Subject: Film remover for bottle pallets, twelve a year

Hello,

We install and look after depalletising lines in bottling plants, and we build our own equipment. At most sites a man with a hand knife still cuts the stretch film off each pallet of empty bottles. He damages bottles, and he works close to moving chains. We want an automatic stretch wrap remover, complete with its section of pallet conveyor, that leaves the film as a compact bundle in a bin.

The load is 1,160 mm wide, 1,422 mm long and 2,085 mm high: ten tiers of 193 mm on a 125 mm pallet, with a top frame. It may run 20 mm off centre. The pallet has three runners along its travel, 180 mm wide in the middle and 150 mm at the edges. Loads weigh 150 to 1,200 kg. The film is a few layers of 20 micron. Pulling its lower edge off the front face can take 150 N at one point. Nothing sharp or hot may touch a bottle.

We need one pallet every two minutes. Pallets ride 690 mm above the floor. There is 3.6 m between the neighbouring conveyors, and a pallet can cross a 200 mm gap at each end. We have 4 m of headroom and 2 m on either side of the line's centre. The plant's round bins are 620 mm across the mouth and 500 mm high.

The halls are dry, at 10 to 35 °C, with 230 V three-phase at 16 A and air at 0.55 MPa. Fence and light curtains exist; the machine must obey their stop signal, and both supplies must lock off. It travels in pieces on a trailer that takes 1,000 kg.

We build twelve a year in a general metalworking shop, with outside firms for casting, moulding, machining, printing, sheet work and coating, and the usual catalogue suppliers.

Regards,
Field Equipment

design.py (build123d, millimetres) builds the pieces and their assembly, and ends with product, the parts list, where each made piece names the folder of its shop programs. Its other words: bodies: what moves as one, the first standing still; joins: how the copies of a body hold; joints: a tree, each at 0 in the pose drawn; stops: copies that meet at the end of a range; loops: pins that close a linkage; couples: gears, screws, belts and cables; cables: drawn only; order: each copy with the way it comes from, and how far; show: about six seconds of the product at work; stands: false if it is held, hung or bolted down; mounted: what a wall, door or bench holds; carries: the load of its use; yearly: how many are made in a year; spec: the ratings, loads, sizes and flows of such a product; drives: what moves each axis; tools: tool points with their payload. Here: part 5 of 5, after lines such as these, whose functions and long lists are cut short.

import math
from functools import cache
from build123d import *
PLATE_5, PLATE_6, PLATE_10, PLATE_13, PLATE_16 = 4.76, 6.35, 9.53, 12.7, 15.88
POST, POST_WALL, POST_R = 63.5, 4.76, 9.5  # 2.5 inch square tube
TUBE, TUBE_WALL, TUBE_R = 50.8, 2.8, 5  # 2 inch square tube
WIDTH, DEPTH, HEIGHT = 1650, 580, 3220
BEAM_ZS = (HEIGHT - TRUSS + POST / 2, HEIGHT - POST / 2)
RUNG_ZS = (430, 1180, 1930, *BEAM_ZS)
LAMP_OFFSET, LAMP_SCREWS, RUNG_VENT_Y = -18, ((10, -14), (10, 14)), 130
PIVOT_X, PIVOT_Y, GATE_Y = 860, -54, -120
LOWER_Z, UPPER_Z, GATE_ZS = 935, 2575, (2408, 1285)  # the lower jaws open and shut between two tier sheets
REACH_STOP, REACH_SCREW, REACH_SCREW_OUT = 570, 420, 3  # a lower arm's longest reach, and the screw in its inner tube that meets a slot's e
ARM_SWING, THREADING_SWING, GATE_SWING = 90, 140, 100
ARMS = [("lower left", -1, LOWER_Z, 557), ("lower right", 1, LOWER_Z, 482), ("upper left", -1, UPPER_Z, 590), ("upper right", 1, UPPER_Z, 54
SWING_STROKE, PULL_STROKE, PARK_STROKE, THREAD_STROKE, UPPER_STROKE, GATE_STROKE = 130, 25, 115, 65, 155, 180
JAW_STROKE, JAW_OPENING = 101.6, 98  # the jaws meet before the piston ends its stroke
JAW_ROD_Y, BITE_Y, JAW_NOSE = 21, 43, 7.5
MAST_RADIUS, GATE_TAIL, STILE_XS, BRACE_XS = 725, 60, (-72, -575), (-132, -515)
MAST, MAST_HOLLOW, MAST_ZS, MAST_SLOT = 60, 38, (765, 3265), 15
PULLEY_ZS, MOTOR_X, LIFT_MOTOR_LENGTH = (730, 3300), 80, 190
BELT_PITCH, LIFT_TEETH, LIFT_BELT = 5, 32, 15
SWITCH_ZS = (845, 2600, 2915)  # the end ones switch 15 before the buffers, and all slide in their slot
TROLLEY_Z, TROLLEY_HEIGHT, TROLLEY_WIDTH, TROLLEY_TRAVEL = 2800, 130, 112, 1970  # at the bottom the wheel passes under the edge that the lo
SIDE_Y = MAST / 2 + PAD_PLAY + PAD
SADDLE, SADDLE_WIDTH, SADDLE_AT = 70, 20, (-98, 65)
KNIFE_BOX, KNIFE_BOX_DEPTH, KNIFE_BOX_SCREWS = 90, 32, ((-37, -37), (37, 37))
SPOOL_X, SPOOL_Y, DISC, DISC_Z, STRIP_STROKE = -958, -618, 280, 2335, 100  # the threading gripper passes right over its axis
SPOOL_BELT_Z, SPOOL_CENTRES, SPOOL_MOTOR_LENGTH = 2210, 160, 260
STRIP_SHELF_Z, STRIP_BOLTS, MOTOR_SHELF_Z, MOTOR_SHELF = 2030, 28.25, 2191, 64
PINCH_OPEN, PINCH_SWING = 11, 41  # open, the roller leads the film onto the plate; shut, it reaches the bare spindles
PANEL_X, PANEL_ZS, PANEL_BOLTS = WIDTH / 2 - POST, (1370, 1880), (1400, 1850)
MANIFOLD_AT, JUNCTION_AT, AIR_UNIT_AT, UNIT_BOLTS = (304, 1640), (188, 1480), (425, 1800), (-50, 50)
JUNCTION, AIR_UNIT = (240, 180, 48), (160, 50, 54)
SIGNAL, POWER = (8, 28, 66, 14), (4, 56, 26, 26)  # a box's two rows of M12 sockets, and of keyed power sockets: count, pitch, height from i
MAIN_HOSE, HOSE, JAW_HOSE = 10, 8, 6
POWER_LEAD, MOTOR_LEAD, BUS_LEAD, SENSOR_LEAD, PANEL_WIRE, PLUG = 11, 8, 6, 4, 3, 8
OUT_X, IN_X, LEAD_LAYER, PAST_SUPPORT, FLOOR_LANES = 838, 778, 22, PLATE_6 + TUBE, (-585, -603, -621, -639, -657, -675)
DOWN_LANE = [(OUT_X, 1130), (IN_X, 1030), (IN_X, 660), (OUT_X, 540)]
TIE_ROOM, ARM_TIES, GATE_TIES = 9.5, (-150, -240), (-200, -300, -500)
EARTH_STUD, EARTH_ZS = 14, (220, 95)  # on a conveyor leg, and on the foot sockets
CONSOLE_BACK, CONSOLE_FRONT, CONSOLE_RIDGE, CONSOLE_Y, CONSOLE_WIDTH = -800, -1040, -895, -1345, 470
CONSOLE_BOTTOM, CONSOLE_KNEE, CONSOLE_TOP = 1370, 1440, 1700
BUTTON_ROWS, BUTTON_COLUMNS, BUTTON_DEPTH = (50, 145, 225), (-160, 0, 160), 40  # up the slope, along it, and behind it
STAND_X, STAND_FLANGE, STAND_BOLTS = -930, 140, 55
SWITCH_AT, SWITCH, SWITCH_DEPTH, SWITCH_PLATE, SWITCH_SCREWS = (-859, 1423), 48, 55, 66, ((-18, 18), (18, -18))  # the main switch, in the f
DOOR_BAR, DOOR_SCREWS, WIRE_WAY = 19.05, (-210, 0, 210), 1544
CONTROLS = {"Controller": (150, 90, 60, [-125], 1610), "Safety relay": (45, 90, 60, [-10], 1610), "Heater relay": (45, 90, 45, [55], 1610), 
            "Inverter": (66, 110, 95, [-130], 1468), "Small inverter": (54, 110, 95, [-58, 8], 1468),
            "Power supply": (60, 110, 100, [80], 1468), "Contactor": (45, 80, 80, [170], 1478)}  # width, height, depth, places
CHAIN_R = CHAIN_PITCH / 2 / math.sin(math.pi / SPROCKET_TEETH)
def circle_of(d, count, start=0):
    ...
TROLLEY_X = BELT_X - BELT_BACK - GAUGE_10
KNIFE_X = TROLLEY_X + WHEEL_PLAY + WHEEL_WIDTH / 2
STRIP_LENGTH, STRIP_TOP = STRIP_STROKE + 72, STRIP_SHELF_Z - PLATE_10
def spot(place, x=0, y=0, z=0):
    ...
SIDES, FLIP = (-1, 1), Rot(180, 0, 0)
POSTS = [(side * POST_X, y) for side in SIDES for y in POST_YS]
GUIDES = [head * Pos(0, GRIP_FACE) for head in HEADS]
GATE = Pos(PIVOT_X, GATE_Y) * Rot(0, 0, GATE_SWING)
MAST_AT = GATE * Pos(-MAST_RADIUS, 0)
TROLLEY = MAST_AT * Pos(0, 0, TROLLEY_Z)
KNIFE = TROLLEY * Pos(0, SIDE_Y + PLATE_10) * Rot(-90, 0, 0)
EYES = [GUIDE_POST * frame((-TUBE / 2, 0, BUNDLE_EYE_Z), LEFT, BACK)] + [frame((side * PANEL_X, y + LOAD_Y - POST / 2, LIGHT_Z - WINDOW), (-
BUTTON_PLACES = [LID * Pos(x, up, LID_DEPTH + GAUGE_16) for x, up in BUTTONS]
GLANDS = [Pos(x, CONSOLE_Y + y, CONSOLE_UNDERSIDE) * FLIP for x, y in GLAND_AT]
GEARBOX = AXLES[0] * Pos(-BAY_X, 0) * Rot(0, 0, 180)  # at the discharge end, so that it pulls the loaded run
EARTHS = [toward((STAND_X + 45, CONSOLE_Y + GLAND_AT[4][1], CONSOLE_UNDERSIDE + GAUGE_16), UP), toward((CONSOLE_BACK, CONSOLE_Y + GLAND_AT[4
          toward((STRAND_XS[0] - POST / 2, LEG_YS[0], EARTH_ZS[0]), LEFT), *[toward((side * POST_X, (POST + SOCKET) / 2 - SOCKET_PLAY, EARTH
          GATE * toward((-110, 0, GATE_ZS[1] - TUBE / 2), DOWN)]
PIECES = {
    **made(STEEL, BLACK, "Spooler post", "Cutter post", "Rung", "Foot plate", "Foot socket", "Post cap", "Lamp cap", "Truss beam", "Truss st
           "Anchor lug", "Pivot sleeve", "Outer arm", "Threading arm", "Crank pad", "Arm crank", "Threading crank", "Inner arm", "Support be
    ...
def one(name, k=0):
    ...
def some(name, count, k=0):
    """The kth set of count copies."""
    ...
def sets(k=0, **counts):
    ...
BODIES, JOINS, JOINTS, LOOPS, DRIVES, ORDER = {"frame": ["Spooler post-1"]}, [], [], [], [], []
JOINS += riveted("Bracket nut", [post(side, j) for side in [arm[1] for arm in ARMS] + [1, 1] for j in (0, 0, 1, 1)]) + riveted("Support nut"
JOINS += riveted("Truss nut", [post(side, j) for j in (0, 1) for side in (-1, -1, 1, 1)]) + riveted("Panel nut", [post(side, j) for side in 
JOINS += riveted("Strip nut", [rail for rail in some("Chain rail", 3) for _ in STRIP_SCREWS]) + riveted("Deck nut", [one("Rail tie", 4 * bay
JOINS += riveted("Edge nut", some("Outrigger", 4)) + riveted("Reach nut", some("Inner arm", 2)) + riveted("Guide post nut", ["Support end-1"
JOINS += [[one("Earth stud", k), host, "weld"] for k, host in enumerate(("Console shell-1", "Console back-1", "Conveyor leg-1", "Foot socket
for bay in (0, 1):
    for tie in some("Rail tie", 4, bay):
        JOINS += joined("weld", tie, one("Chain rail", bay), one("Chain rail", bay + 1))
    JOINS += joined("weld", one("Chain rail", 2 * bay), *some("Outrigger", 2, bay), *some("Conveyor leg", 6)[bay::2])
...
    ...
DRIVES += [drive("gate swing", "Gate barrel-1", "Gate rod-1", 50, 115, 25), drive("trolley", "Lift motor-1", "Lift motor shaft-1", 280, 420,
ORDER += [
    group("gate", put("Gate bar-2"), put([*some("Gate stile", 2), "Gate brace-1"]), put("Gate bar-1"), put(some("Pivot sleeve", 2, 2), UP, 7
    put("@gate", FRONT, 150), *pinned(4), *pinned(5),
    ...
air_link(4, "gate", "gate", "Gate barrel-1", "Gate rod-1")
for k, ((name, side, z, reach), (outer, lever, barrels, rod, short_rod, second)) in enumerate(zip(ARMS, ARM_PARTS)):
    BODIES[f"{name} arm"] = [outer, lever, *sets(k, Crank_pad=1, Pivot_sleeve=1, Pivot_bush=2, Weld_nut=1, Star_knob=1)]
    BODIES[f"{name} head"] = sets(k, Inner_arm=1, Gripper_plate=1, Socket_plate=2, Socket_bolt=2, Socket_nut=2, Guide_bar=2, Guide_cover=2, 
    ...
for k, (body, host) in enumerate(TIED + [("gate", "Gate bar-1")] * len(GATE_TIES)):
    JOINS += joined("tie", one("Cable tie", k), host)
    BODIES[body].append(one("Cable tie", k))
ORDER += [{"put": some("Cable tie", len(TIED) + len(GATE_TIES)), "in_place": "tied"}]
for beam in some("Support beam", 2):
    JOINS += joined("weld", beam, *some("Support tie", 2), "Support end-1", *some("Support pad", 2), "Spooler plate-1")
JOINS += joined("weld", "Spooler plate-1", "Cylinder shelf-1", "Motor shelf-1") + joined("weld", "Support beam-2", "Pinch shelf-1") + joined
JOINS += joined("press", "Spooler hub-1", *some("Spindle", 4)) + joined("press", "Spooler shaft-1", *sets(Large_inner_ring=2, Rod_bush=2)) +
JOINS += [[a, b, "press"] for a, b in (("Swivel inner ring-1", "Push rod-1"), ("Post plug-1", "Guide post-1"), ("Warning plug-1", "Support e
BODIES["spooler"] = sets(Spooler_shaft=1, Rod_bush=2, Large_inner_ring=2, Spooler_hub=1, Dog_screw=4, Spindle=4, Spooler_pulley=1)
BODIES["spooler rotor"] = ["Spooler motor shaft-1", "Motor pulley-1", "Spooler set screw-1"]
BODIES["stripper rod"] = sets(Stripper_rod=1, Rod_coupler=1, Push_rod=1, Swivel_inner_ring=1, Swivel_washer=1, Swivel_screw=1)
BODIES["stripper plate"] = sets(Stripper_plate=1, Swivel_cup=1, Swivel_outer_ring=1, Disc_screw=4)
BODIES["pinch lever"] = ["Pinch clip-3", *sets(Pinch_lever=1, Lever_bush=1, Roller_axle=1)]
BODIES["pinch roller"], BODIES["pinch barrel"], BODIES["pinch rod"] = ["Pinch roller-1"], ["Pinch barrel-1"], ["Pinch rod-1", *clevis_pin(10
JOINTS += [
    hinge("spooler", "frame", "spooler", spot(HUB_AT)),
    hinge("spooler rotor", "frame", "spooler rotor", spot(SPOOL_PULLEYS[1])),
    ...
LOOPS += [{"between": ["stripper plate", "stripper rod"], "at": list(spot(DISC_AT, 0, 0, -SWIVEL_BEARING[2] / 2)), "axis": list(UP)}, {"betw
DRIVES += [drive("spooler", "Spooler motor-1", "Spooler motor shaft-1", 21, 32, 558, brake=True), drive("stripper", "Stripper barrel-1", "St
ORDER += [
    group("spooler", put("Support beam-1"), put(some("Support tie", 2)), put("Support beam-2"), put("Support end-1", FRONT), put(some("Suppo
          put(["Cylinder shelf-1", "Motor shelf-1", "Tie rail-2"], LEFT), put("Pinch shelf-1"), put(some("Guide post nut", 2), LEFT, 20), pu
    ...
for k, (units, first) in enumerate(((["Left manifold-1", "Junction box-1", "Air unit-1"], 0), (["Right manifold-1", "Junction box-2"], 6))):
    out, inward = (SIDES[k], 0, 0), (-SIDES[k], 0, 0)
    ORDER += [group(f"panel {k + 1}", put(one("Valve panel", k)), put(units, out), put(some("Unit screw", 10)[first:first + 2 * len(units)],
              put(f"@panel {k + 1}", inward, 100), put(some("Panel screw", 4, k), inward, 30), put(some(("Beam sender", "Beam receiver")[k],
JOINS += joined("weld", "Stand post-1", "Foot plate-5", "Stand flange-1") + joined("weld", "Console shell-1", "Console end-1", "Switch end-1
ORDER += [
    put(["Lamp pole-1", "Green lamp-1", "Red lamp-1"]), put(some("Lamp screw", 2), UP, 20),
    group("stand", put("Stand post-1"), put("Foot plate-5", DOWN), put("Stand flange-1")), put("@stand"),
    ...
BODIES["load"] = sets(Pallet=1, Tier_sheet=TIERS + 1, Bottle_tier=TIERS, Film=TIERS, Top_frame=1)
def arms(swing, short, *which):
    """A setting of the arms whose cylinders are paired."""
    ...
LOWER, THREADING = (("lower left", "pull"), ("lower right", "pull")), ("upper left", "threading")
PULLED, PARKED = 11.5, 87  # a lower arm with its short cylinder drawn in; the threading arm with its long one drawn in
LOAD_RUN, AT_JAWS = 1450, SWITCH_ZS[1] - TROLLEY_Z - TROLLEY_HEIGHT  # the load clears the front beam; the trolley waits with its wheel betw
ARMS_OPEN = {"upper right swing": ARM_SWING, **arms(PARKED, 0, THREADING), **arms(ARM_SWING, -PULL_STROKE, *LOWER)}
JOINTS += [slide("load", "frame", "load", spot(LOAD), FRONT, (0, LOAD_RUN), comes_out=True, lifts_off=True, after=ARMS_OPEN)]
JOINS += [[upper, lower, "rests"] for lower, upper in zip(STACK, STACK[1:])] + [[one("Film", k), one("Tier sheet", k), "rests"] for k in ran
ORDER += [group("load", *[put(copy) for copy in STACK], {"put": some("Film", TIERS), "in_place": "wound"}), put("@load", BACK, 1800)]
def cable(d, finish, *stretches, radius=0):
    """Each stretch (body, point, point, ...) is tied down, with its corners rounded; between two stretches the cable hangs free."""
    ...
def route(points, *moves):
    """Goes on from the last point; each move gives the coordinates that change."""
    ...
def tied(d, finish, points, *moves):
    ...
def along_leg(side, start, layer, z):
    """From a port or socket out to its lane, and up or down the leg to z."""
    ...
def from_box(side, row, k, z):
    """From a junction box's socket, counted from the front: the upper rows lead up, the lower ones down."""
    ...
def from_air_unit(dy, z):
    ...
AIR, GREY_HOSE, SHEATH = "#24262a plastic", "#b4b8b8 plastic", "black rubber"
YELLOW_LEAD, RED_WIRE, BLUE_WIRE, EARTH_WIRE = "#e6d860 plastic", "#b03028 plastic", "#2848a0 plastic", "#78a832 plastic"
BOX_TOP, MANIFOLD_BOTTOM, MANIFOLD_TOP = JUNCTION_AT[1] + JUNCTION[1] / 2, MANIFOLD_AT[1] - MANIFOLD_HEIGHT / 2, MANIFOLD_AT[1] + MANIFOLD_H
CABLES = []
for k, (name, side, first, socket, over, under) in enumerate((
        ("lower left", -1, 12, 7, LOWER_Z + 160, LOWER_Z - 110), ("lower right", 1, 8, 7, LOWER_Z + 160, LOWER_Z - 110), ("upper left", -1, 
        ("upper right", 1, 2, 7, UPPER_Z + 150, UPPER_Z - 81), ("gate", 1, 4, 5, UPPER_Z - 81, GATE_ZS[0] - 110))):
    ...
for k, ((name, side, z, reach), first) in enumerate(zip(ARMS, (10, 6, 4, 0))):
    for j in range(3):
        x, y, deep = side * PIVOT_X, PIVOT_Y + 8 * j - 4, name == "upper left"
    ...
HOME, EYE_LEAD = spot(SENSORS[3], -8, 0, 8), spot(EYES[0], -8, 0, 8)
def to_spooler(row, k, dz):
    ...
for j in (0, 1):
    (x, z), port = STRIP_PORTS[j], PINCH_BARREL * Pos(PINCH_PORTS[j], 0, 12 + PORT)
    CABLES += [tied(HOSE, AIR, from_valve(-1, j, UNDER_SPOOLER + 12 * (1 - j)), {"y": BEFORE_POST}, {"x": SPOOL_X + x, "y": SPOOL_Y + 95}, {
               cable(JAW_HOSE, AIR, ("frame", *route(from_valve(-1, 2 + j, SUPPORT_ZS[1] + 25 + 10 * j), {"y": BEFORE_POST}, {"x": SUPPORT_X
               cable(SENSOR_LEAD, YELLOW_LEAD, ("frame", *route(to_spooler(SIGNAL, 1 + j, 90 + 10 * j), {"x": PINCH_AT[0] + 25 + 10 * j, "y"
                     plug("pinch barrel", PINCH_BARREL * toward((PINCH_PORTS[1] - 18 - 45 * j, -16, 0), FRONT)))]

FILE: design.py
CABLES += [
    tied(MOTOR_LEAD, SHEATH, to_spooler(POWER, 0, 70), {"x": SPOOL_X, "y": SPOOL_Y + SPOOL_CENTRES}, {"z": MOTOR_SHELF_Z - PLATE_6 - SPOOL_MOTOR_LENGTH}),
    tied(SENSOR_LEAD, YELLOW_LEAD, to_spooler(SIGNAL, 0, -15), {"x": SPOOL_X, "y": SPOOL_Y}, {"z": STRIP_TOP - STRIP_LENGTH}),
    tied(SENSOR_LEAD, YELLOW_LEAD, to_spooler(SIGNAL, 3, 50), {"x": HOME[0], "y": SPOOL_Y + SPOOL_CENTRES / 2 - 12}, {"z": HOME[2]}, {"y": HOME[1]}),
    tied(SENSOR_LEAD, SHEATH, to_spooler(SIGNAL, 4, -30), {"x": EYE_LEAD[0] + 5, "y": EYE_LEAD[1] - 14}, {"z": EYE_LEAD[2] - 40}, {"x": EYE_LEAD[0], "z": EYE_LEAD[2]}, {"y": EYE_LEAD[1]}),
]

# On the legs, and from leg to leg along the rear truss, above the load: the control lead, the lift motor's, the knife's, and air
TRUSS_WAY, UNDER_RUNGS, BESIDE_RUNGS, BEHIND_PANEL = DEPTH - POST - 10, BEAM_ZS[0] - 180, PANEL_X - 15, PANEL_X + 10


def over_truss(up, down, z):
    """Joins a run up the left leg to one up the right leg."""
    left, right = (route(run, {"x": side * BESIDE_RUNGS, "z": UNDER_RUNGS + 90}, {"z": z}, {"y": TRUSS_WAY}) for side, run in zip(SIDES, (up, down)))
    return left + right[::-1]


RIGHT_FEED = route([(BEHIND_PANEL, AIR_UNIT_AT[0], MANIFOLD_TOP)], {"z": AIR_UNIT_AT[1]})
CABLES += [
    tied(SENSOR_LEAD, SHEATH, from_box(-1, SIGNAL, 5, UNDER_RUNGS), {"x": -WIDTH / 2 - 3, "z": UNDER_RUNGS + 90}, {"z": HEIGHT + 20}, {"x": POSTS[1][0] + LAMP_OFFSET, "y": DEPTH / 2}, {"y": POSTS[1][1] - 11}),
    tied(SENSOR_LEAD, SHEATH, [(-BEHIND_PANEL, JUNCTION_AT[0] - 90, BOX_TOP)], {"z": AIR_UNIT_AT[1]}, {"y": AIR_UNIT_AT[0] - AIR_UNIT[0] / 2}),
    *[tied(BUS_LEAD, SHEATH, [(side * BEHIND_PANEL, JUNCTION_AT[0] + 60, BOX_TOP)], {"z": MANIFOLD_BOTTOM}) for side in SIDES],
    *[tied(d, SHEATH, over_truss(*[from_box(side, POWER, k, UNDER_RUNGS) for side in SIDES], BEAM_ZS[0] + 35 - 14 * k)) for k, d in ((1, POWER_LEAD), (2, MOTOR_LEAD), (3, MOTOR_LEAD))],
    tied(MAIN_HOSE, AIR, [(-BEHIND_PANEL, AIR_UNIT_AT[0] - 60, AIR_UNIT_AT[1] - AIR_UNIT[1] / 2)], {"z": MANIFOLD_TOP}),
    tied(MAIN_HOSE, AIR, over_truss(from_air_unit(0, UNDER_RUNGS), RIGHT_FEED[:1] + along_leg(1, RIGHT_FEED[1], LEAD_LAYER, UNDER_RUNGS), BEAM_ZS[0] - 21)),
    tied(MAIN_HOSE, AIR, from_air_unit(65, 300), {"y": DEPTH / 2 + 130, "z": 6}, {"x": -WIDTH / 2 - 200}),
]
for k, eye in enumerate(EYES[1:]):
    (x, y, z), rear = spot(eye, -8, 0, 8), k % 2
    CABLES += [tied(SENSOR_LEAD, SHEATH, from_box(SIDES[k // 2], SIGNAL, 3 + rear, z - 40), {"y": DEPTH - POST - 15 if rear else POST + 15}, {"x": x}, {"y": y}, {"z": z})]


ON_BAR = -(TUBE + TIE_ROOM) / 2


def to_mast(j, *points):
    """Up the gate's hinge and along its top bar; the points are on the mast."""
    (dx, dy), z = circle_of(18, 5, 30)[j], GATE_ZS[0] + (15, -16, -8, -2, 4)[j]
    row, k, drop = ((POWER, 0, 8), (POWER, 1, 28), (SIGNAL, 0, 0), (SIGNAL, 1, 15), (SIGNAL, 2, 21))[j]
    leg = route(from_box(1, row, k, PANEL_BOLTS[0] - 12 - drop), {"x": PIVOT_X + dx, "y": GATE_Y + dy}, {"z": BOX_TOP})
    bar = [spot(GATE, *p) for p in ((dx, dy, z - 330), (dx, dy, z - 250), (-35, -45, z - 170), (-150, ON_BAR, z), (points[0][0] - MAST_RADIUS, ON_BAR, z))]
    return ("frame", *leg), ("gate", *bar, *[spot(MAST_AT, *p) for p in points])


def along_mast(off, z):
    """From beside a gate bar to z, clipped to the free slot of the mast's inner face and so far off it; the grippers swing by further out."""
    x, (bar, way) = MAST / 2 + off, (GATE_ZS[0], 1) if z > GATE_ZS[0] else (GATE_ZS[1], -1)
    return route([(x, ON_BAR, bar + 70 * way)], {"y": MAST_SLOT, "z": bar + 150 * way}, {"z": z})


SADDLE_X, SADDLE_R = TROLLEY_X - PLATE_10 - 7, (SADDLE - 16 + BUS_LEAD) / 2 + 1.5
OVER_SADDLE = route([(SADDLE_X, SADDLE_AT[0] - SADDLE_R, 0)], {"z": SADDLE_AT[1] + SADDLE_R}, {"y": -KNIFE_BOX / 2})
TO_KNIFE = route([(SADDLE_X - 12, KNIFE_BOX / 2, 36)], {"y": SIDE_Y + PLATE_10 + 23}, {"x": KNIFE_X - 7})
CABLES += [
    cable(MOTOR_LEAD, SHEATH, *to_mast(0, *along_mast(17, TROLLEY_Z + 190), (MOTOR_X, 0, TROLLEY_Z + 260), (MOTOR_X, 0, PULLEY_ZS[1] - LIFT_MOTOR_LENGTH))),
    cable(BUS_LEAD, SHEATH, ("trolley", *[spot(TROLLEY, *p) for p in TO_KNIFE])),
    cable(BUS_LEAD, SHEATH, *to_mast(1, (400, ON_BAR, TROLLEY_Z - TROLLEY_TRAVEL / 2)), ("trolley", *[spot(TROLLEY, *p) for p in OVER_SADDLE]), radius=SADDLE_R),
    *[cable(SENSOR_LEAD, SHEATH, *to_mast(2 + j, *route(along_mast(off, z), {"y": 8 - MAST_SLOT}))) for j, (off, z) in enumerate(zip((5, 5, 10), SWITCH_ZS))],
]


def terminal(name, k=0, dy=0, dz=0):
    """A point on a control unit's face."""
    _, _, depth, ys, z = CONTROLS[name]
    return CONSOLE_BACK - depth, CONSOLE_Y + ys[k] + dy, z + dz


def from_console(d, start, gland, *moves):
    """From a control unit through a gland and down to the floor."""
    x, y, z = spot(GLANDS[gland])
    return cable(d, SHEATH, ("frame", *route([start], {"x": STAND_X + 18})), ("frame", *route([(x, y, z + 15)], {"z": d / 2 + 0.5}, *moves)))


def up_the_leg(lane, run):
    """Along the floor, out between the left leg's feet, and up a run that was laid from above."""
    return [{"x": FLOOR_LANES[lane]}, {"y": DEPTH - 180 - 50 * (lane - 1)}, {"x": run[-1][0]}] + [dict(zip("xyz", p)) for p in run[::-1]]


# From the console: the three motors, the control lead with 24 V and the bus, the knife, the dump valve, the line's light curtains, and the mains
TERMINAL_BOX, SWITCH_Y, MAINS_GLAND = spot(GEARBOX, 0, -92, -230), CONSOLE_Y - CONSOLE_WIDTH / 2 + SWITCH_DEPTH / 2, spot(GLANDS[4])
CABLES += [
    from_console(MOTOR_LEAD, terminal("Inverter", 0, dz=40), 0, {"x": FLOOR_LANES[0]}, {"y": TERMINAL_BOX[1]}, {"x": TERMINAL_BOX[0]}, {"z": TERMINAL_BOX[2]}),
    from_console(MOTOR_LEAD, terminal("Small inverter", 0, dz=40), 1, *up_the_leg(5, from_box(-1, POWER, 0, 300))),
    from_console(MOTOR_LEAD, terminal("Small inverter", 1, -15, 40), 2, *up_the_leg(3, from_box(-1, POWER, 2, 300))),
    from_console(POWER_LEAD, terminal("Controller", 0, 60, -35), 3, *up_the_leg(4, from_box(-1, POWER, 1, 300))),
    from_console(MOTOR_LEAD, terminal("Heater relay", 0, dz=-35), 6, *up_the_leg(2, from_box(-1, POWER, 3, 300))),
    from_console(BUS_LEAD, terminal("Safety relay", 0, 12, -35), 7, *up_the_leg(1, from_air_unit(35, 300))),
    from_console(BUS_LEAD, terminal("Safety relay", 0, -12, -35), 8, {"x": CONSOLE_FRONT - 150}),
    tied(POWER_LEAD, SHEATH, [(SWITCH_AT[0] - SWITCH / 2, SWITCH_Y, SWITCH_AT[1])], {"x": STAND_X + 5}, {"x": STAND_X + 18, "y": SWITCH_Y + 80, "z": CONSOLE_BOTTOM + 22}, {"y": MAINS_GLAND[1] - 90},
         {"x": MAINS_GLAND[0], "y": MAINS_GLAND[1], "z": CONSOLE_BOTTOM + 50}, {"z": POWER_LEAD / 2 + 0.5}, {"x": CONSOLE_FRONT - 150}),
]


def terminal_strip(name, k, dy):
    """Place and height of the terminals that look at the wireway."""
    if name == "Main switch":
        return SWITCH_Y + dy, SWITCH_AT[1] + SWITCH / 2
    _, height, _, ys, z = CONTROLS[name]
    return CONSOLE_Y + ys[k] + dy, z + math.copysign(height / 2, WIRE_WAY - z)


# In the console, between the rows of units: three cores for 230 V, two for 24 V, and one bus lead to each inverter. A pair from each button, and two from the stop button, lie in a loop that lets the lid be lifted off
INVERTERS = (("Inverter", 0), ("Small inverter", 0), ("Small inverter", 1))
WIRES = [("Controller", "Heater relay", 0, 2), ("Safety relay", "Heater relay", 0, 2), ("Safety relay", "Contactor", 0, 2), ("Safety relay", "Controller", 0, 2),
         ("Power supply", "Controller", 0, 2), ("Power supply", "Safety relay", 0, 2), *[("Controller", *inverter, 1) for inverter in INVERTERS],
         *[("Contactor", *inverter, 3) for inverter in INVERTERS], ("Breaker", "Contactor", 0, 3), ("Breaker", "Power supply", 0, 3), ("Main switch", "Breaker", 0, 3)]
for j, (source, target, k, cores) in enumerate(WIRES):
    for core in range(cores):
        (y0, z0), (y1, z1) = terminal_strip(source, 0, 4 * core - 20), terminal_strip(target, k, 4 * core + 12)
        CABLES += [tied(PANEL_WIRE, (SHEATH, BLUE_WIRE, RED_WIRE)[cores - 1], [(CONSOLE_BACK - 6 - 3.5 * j, y0, z0)], {"z": WIRE_WAY + 4 * core - 4}, {"y": y1}, {"z": z1})]
for j, place in enumerate(BUTTON_PLACES):
    for dy in (-2, 2) if j else (-6, -2, 2, 6):
        x, y, z = terminal("Controller", 0, 20 - 40 * (j % 3) + dy, 14 * (j // 3) - 20) if j else terminal("Safety relay", 0, dy, -20)
        tail = [spot(place, -dy, 0, -BUTTON_DEPTH), spot(place, -dy, 0, -BUTTON_DEPTH - 16), spot(place, -dy - 24, -25, -BUTTON_DEPTH - 12)]
        CABLES += [tied(PANEL_WIRE, BLUE_WIRE, tail, {"x": CONSOLE_FRONT + 60 + 5 * (j // 3), "z": CONSOLE_BOTTOM + 30}, {"x": STAND_X + 10 + 4 * (j // 3)}, {"z": WIRE_WAY}, {"x": x - 20, "y": y, "z": z}, {"x": x})]

# Earth: from the mains lead's core to the console's stud, and on to its back, the conveyor, both legs and the gate
SHELL, BACK_PLATE, CONVEYOR, LEFT_LEG, RIGHT_LEG, GATE_STUD = ([spot(stud, 0, 0, EARTH_STUD + out) for out in (0, 25)] for stud in EARTHS)
EARTH_GLAND, ON_FLOOR, BESIDE_LEG = spot(GLANDS[5]), SENSOR_LEAD / 2 + 0.5, FLOOR_LANES[-1] - 11
CABLES += [
    tied(SENSOR_LEAD, EARTH_WIRE, SHELL, {"x": MAINS_GLAND[0]}, {"z": MAINS_GLAND[2] + 9}),
    tied(SENSOR_LEAD, EARTH_WIRE, SHELL[:1], {"z": BACK_PLATE[0][2]}, {"x": BACK_PLATE[0][0]}),
    tied(SENSOR_LEAD, EARTH_WIRE, route(SHELL, {"x": EARTH_GLAND[0], "y": EARTH_GLAND[1]}, {"z": ON_FLOOR}, {"x": CONVEYOR[1][0]}, {"y": CONVEYOR[1][1]}) + CONVEYOR[::-1]),
    tied(SENSOR_LEAD, EARTH_WIRE, route(CONVEYOR, {"x": BESIDE_LEG, "y": CONVEYOR[1][1] + 60}, {"z": ON_FLOOR}, {"y": LEFT_LEG[1][1]}, {"z": EARTH_ZS[1]}) + LEFT_LEG[::-1]),
    tied(SENSOR_LEAD, EARTH_WIRE, route(LEFT_LEG, {"x": BESIDE_LEG, "z": EARTH_ZS[1] - 30}, {"z": ON_FLOOR}, {"x": -BESIDE_LEG}, {"z": EARTH_ZS[1] - 30}) + RIGHT_LEG[::-1]),
    cable(SENSOR_LEAD, EARTH_WIRE, ("frame", *route(RIGHT_LEG, {"x": OUT_X}, *[{"x": x, "z": z} for x, z in DOWN_LANE[::-1]], {"x": PIVOT_X, "y": GATE_Y}, {"z": RUNG_ZS[1] - 20})), ("gate", *GATE_STUD[::-1])),
]

HALF_THREADED, THREADED = arms(110, -42, THREADING), arms(THREADING_SWING, -THREAD_STROKE, THREADING)

product = {
    "name": "Automatic stretch wrap remover",
    "yearly": 12,
    "pieces": PIECES,
    "bodies": BODIES,
    "joins": JOINS,
    "joints": JOINTS,
    "loops": LOOPS,
    "stops": [{"joint": "trolley", "at": at, "between": ["Trolley pad-1", one("Buffer", k)]} for k, at in enumerate((-TROLLEY_TRAVEL, 0))]
    + [{"joint": f"{name} jaw", "at": JAW_OPENING, "between": sets(k, Moving_jaw=1, Fixed_jaw=1)} for k, (name, *_) in enumerate(ARMS)]
    + [{"joint": f"{name} reach", "at": REACH_STOP - reach, "between": sets(k, Reach_screw=1, Outer_arm=1)} for k, (name, _, _, reach) in enumerate(ARMS[:2])]
    + [{"joint": "upper left swing", "at": 0, "between": ["Threading arm-1", "Arm stop-1"]}, {"joint": "upper right swing", "at": 0, "between": ["Outer arm-3", "Arm stop-2"]},
       {"joint": "gate swing", "at": -GATE_SWING, "between": ["Gate bar-1", "Gate stop-1"]}],
    "couples": [
        {"follows": "head pulley", "drive": "trolley", "ratio": 360 / (LIFT_TEETH * BELT_PITCH), "between": ["Lift pulley-2", "Belt clamp-1"], "belt": "Lift belt-1"},
        {"follows": "foot pulley", "drive": "head pulley", "between": ["Lift pulley-1", "Lift pulley-2"], "belt": "Lift belt-1"},
        {"follows": "lift rotor", "drive": "head pulley", "between": ["Drive pulley-2", "Drive pulley-1"], "belt": "Drive belt-1"},
        {"follows": "spooler rotor", "drive": "spooler", "between": ["Motor pulley-1", "Spooler pulley-1"], "belt": "Spooler belt-1"},
        {"follows": "conveyor idler", "drive": "conveyor", "between": ["Sprocket-5", "Sprocket-2"], "belt": "Chain-2"},
    ],
    "drives": DRIVES,
    "tools": [{"on": one("Fixed jaw", k), "at": list(spot(guide, 0, BITE_Y)), "payload_kg": 1} for k, guide in enumerate(GUIDES)]
    + [{"on": "Knife blade-1", "at": list(spot(KNIFE, KNIFE_X, -48, 36)), "payload_kg": 1}],
    # Rails
    #   230 V three-phase, 16 A: mains lead, padlockable main switch, breaker, contactor, one inverter of 4.2 A and two of 1.7 A
    #   24 V, 10 A: power supply; controller 0.5 A, 14 valves 1.3 A, sensors 0.5 A, stack light 0.2 A
    #   24 V through the safety relay's three contacts: the contactor's coil 0.2 A, the heater relay's feed 2.5 A, the dump valve 0.2 A
    #   air, 0.55 MPa: inlet hose, air unit, which is locked off from outside the left leg, both manifolds
    # Drivers and inputs
    #   each inverter takes run, direction and speed from the controller, by a bus lead
    #   conveyor motor, 3.3 A, and its brake: Inverter-1 and its brake output, by a lead along the floor
    #   spooler motor, 1.3 A, and its brake: Small inverter-1 and its brake output, by a lead to the left junction box and one on to the motor
    #   lift motor, 0.6 A, and its brake: Small inverter-2 and its brake output, by a lead to the left junction box, one over the truss and one through the gate's hinge
    #   hot knife: heater relay, switched by the controller; its own lead to the left junction box and over the truss, hanging loop, thermostat with the thermocouple
    #   cylinders: a 5/2 valve and two hoses each; the manifolds hang on the field bus in the control lead
    #   reed switches of all cylinders, three mast switches, spooler home, bundle eye, two light beams, pressure switch, stack light: the bus nodes in the junction boxes, a lead each
    #   push buttons: controller inputs; stop button: both channels of the safety relay, whose signal contact tells the controller
    #   dump valve: its own lead from the safety relay; without current it vents every cylinder
    #   the line's fence and light curtains keep people out: a lead to the same relay
    "cables": CABLES,
    "order": ORDER,
    "carries": [{"on": some("Wear strip", 3), "newtons": 12000}],
    "stands": False,  # foot plates and levelling feet are anchored to the floor
    "mounted": some("Foot plate", 5) + some("Levelling foot", 6),
    "show": [
        {"move": {"trolley": -TROLLEY_TRAVEL, "upper right swing": ARM_SWING, **arms(PARKED, 0, THREADING)}, "seconds": 0.5},
        {"move": {"lower left jaw": JAW_OPENING, "lower right jaw": JAW_OPENING}, "seconds": 0.2},
        {"move": {"gate swing": -GATE_SWING, **arms(PULLED, -PULL_STROKE, *LOWER)}, "seconds": 0.6},
        {"move": {"trolley": AT_JAWS, "guide wheel": 1080}, "seconds": 0.8},
        {"move": {"upper right swing": 0, **arms(0, 0, THREADING)}, "seconds": 0.4},
        {"move": {"upper left jaw": JAW_OPENING, "upper right jaw": JAW_OPENING}, "seconds": 0.15},
        {"move": {"trolley": 0}, "seconds": 0.15},
        {"move": {"gate swing": 0}, "seconds": 0.5},
        {"move": ARMS_OPEN, "seconds": 0.4},
        {"move": {"load": LOAD_RUN, "conveyor": round(math.degrees(LOAD_RUN / CHAIN_R))}, "seconds": 0.8},
        {"move": {"lower left jaw": 0, "lower right jaw": 0, "upper right jaw": 0, **HALF_THREADED}, "seconds": 0.2},
        {"move": THREADED, "seconds": 0.2},
        {"move": {"spooler": 720, "pinch": PINCH_SWING}, "seconds": 0.35},  # the jaw holds on until two turns lie under the roller
        {"move": {"spooler": 1080, "upper left jaw": 0, "pinch roller": -720, **HALF_THREADED}, "seconds": 0.25},
        {"move": {"spooler": 1440, "pinch roller": -1440, **arms(PARKED, 0, THREADING)}, "seconds": 0.25},
        {"move": {"pinch": 0}, "seconds": 0.15},
        {"move": {"stripper": STRIP_STROKE}, "seconds": 0.25},
        {"move": HALF_THREADED, "seconds": 0.15},  # the gripper sweeps the bundle outward, into the bin
        {"move": THREADED, "seconds": 0.15},
    ],
    "spec": {"grams": 740000, "volts": 230, "watts": 1400},
}
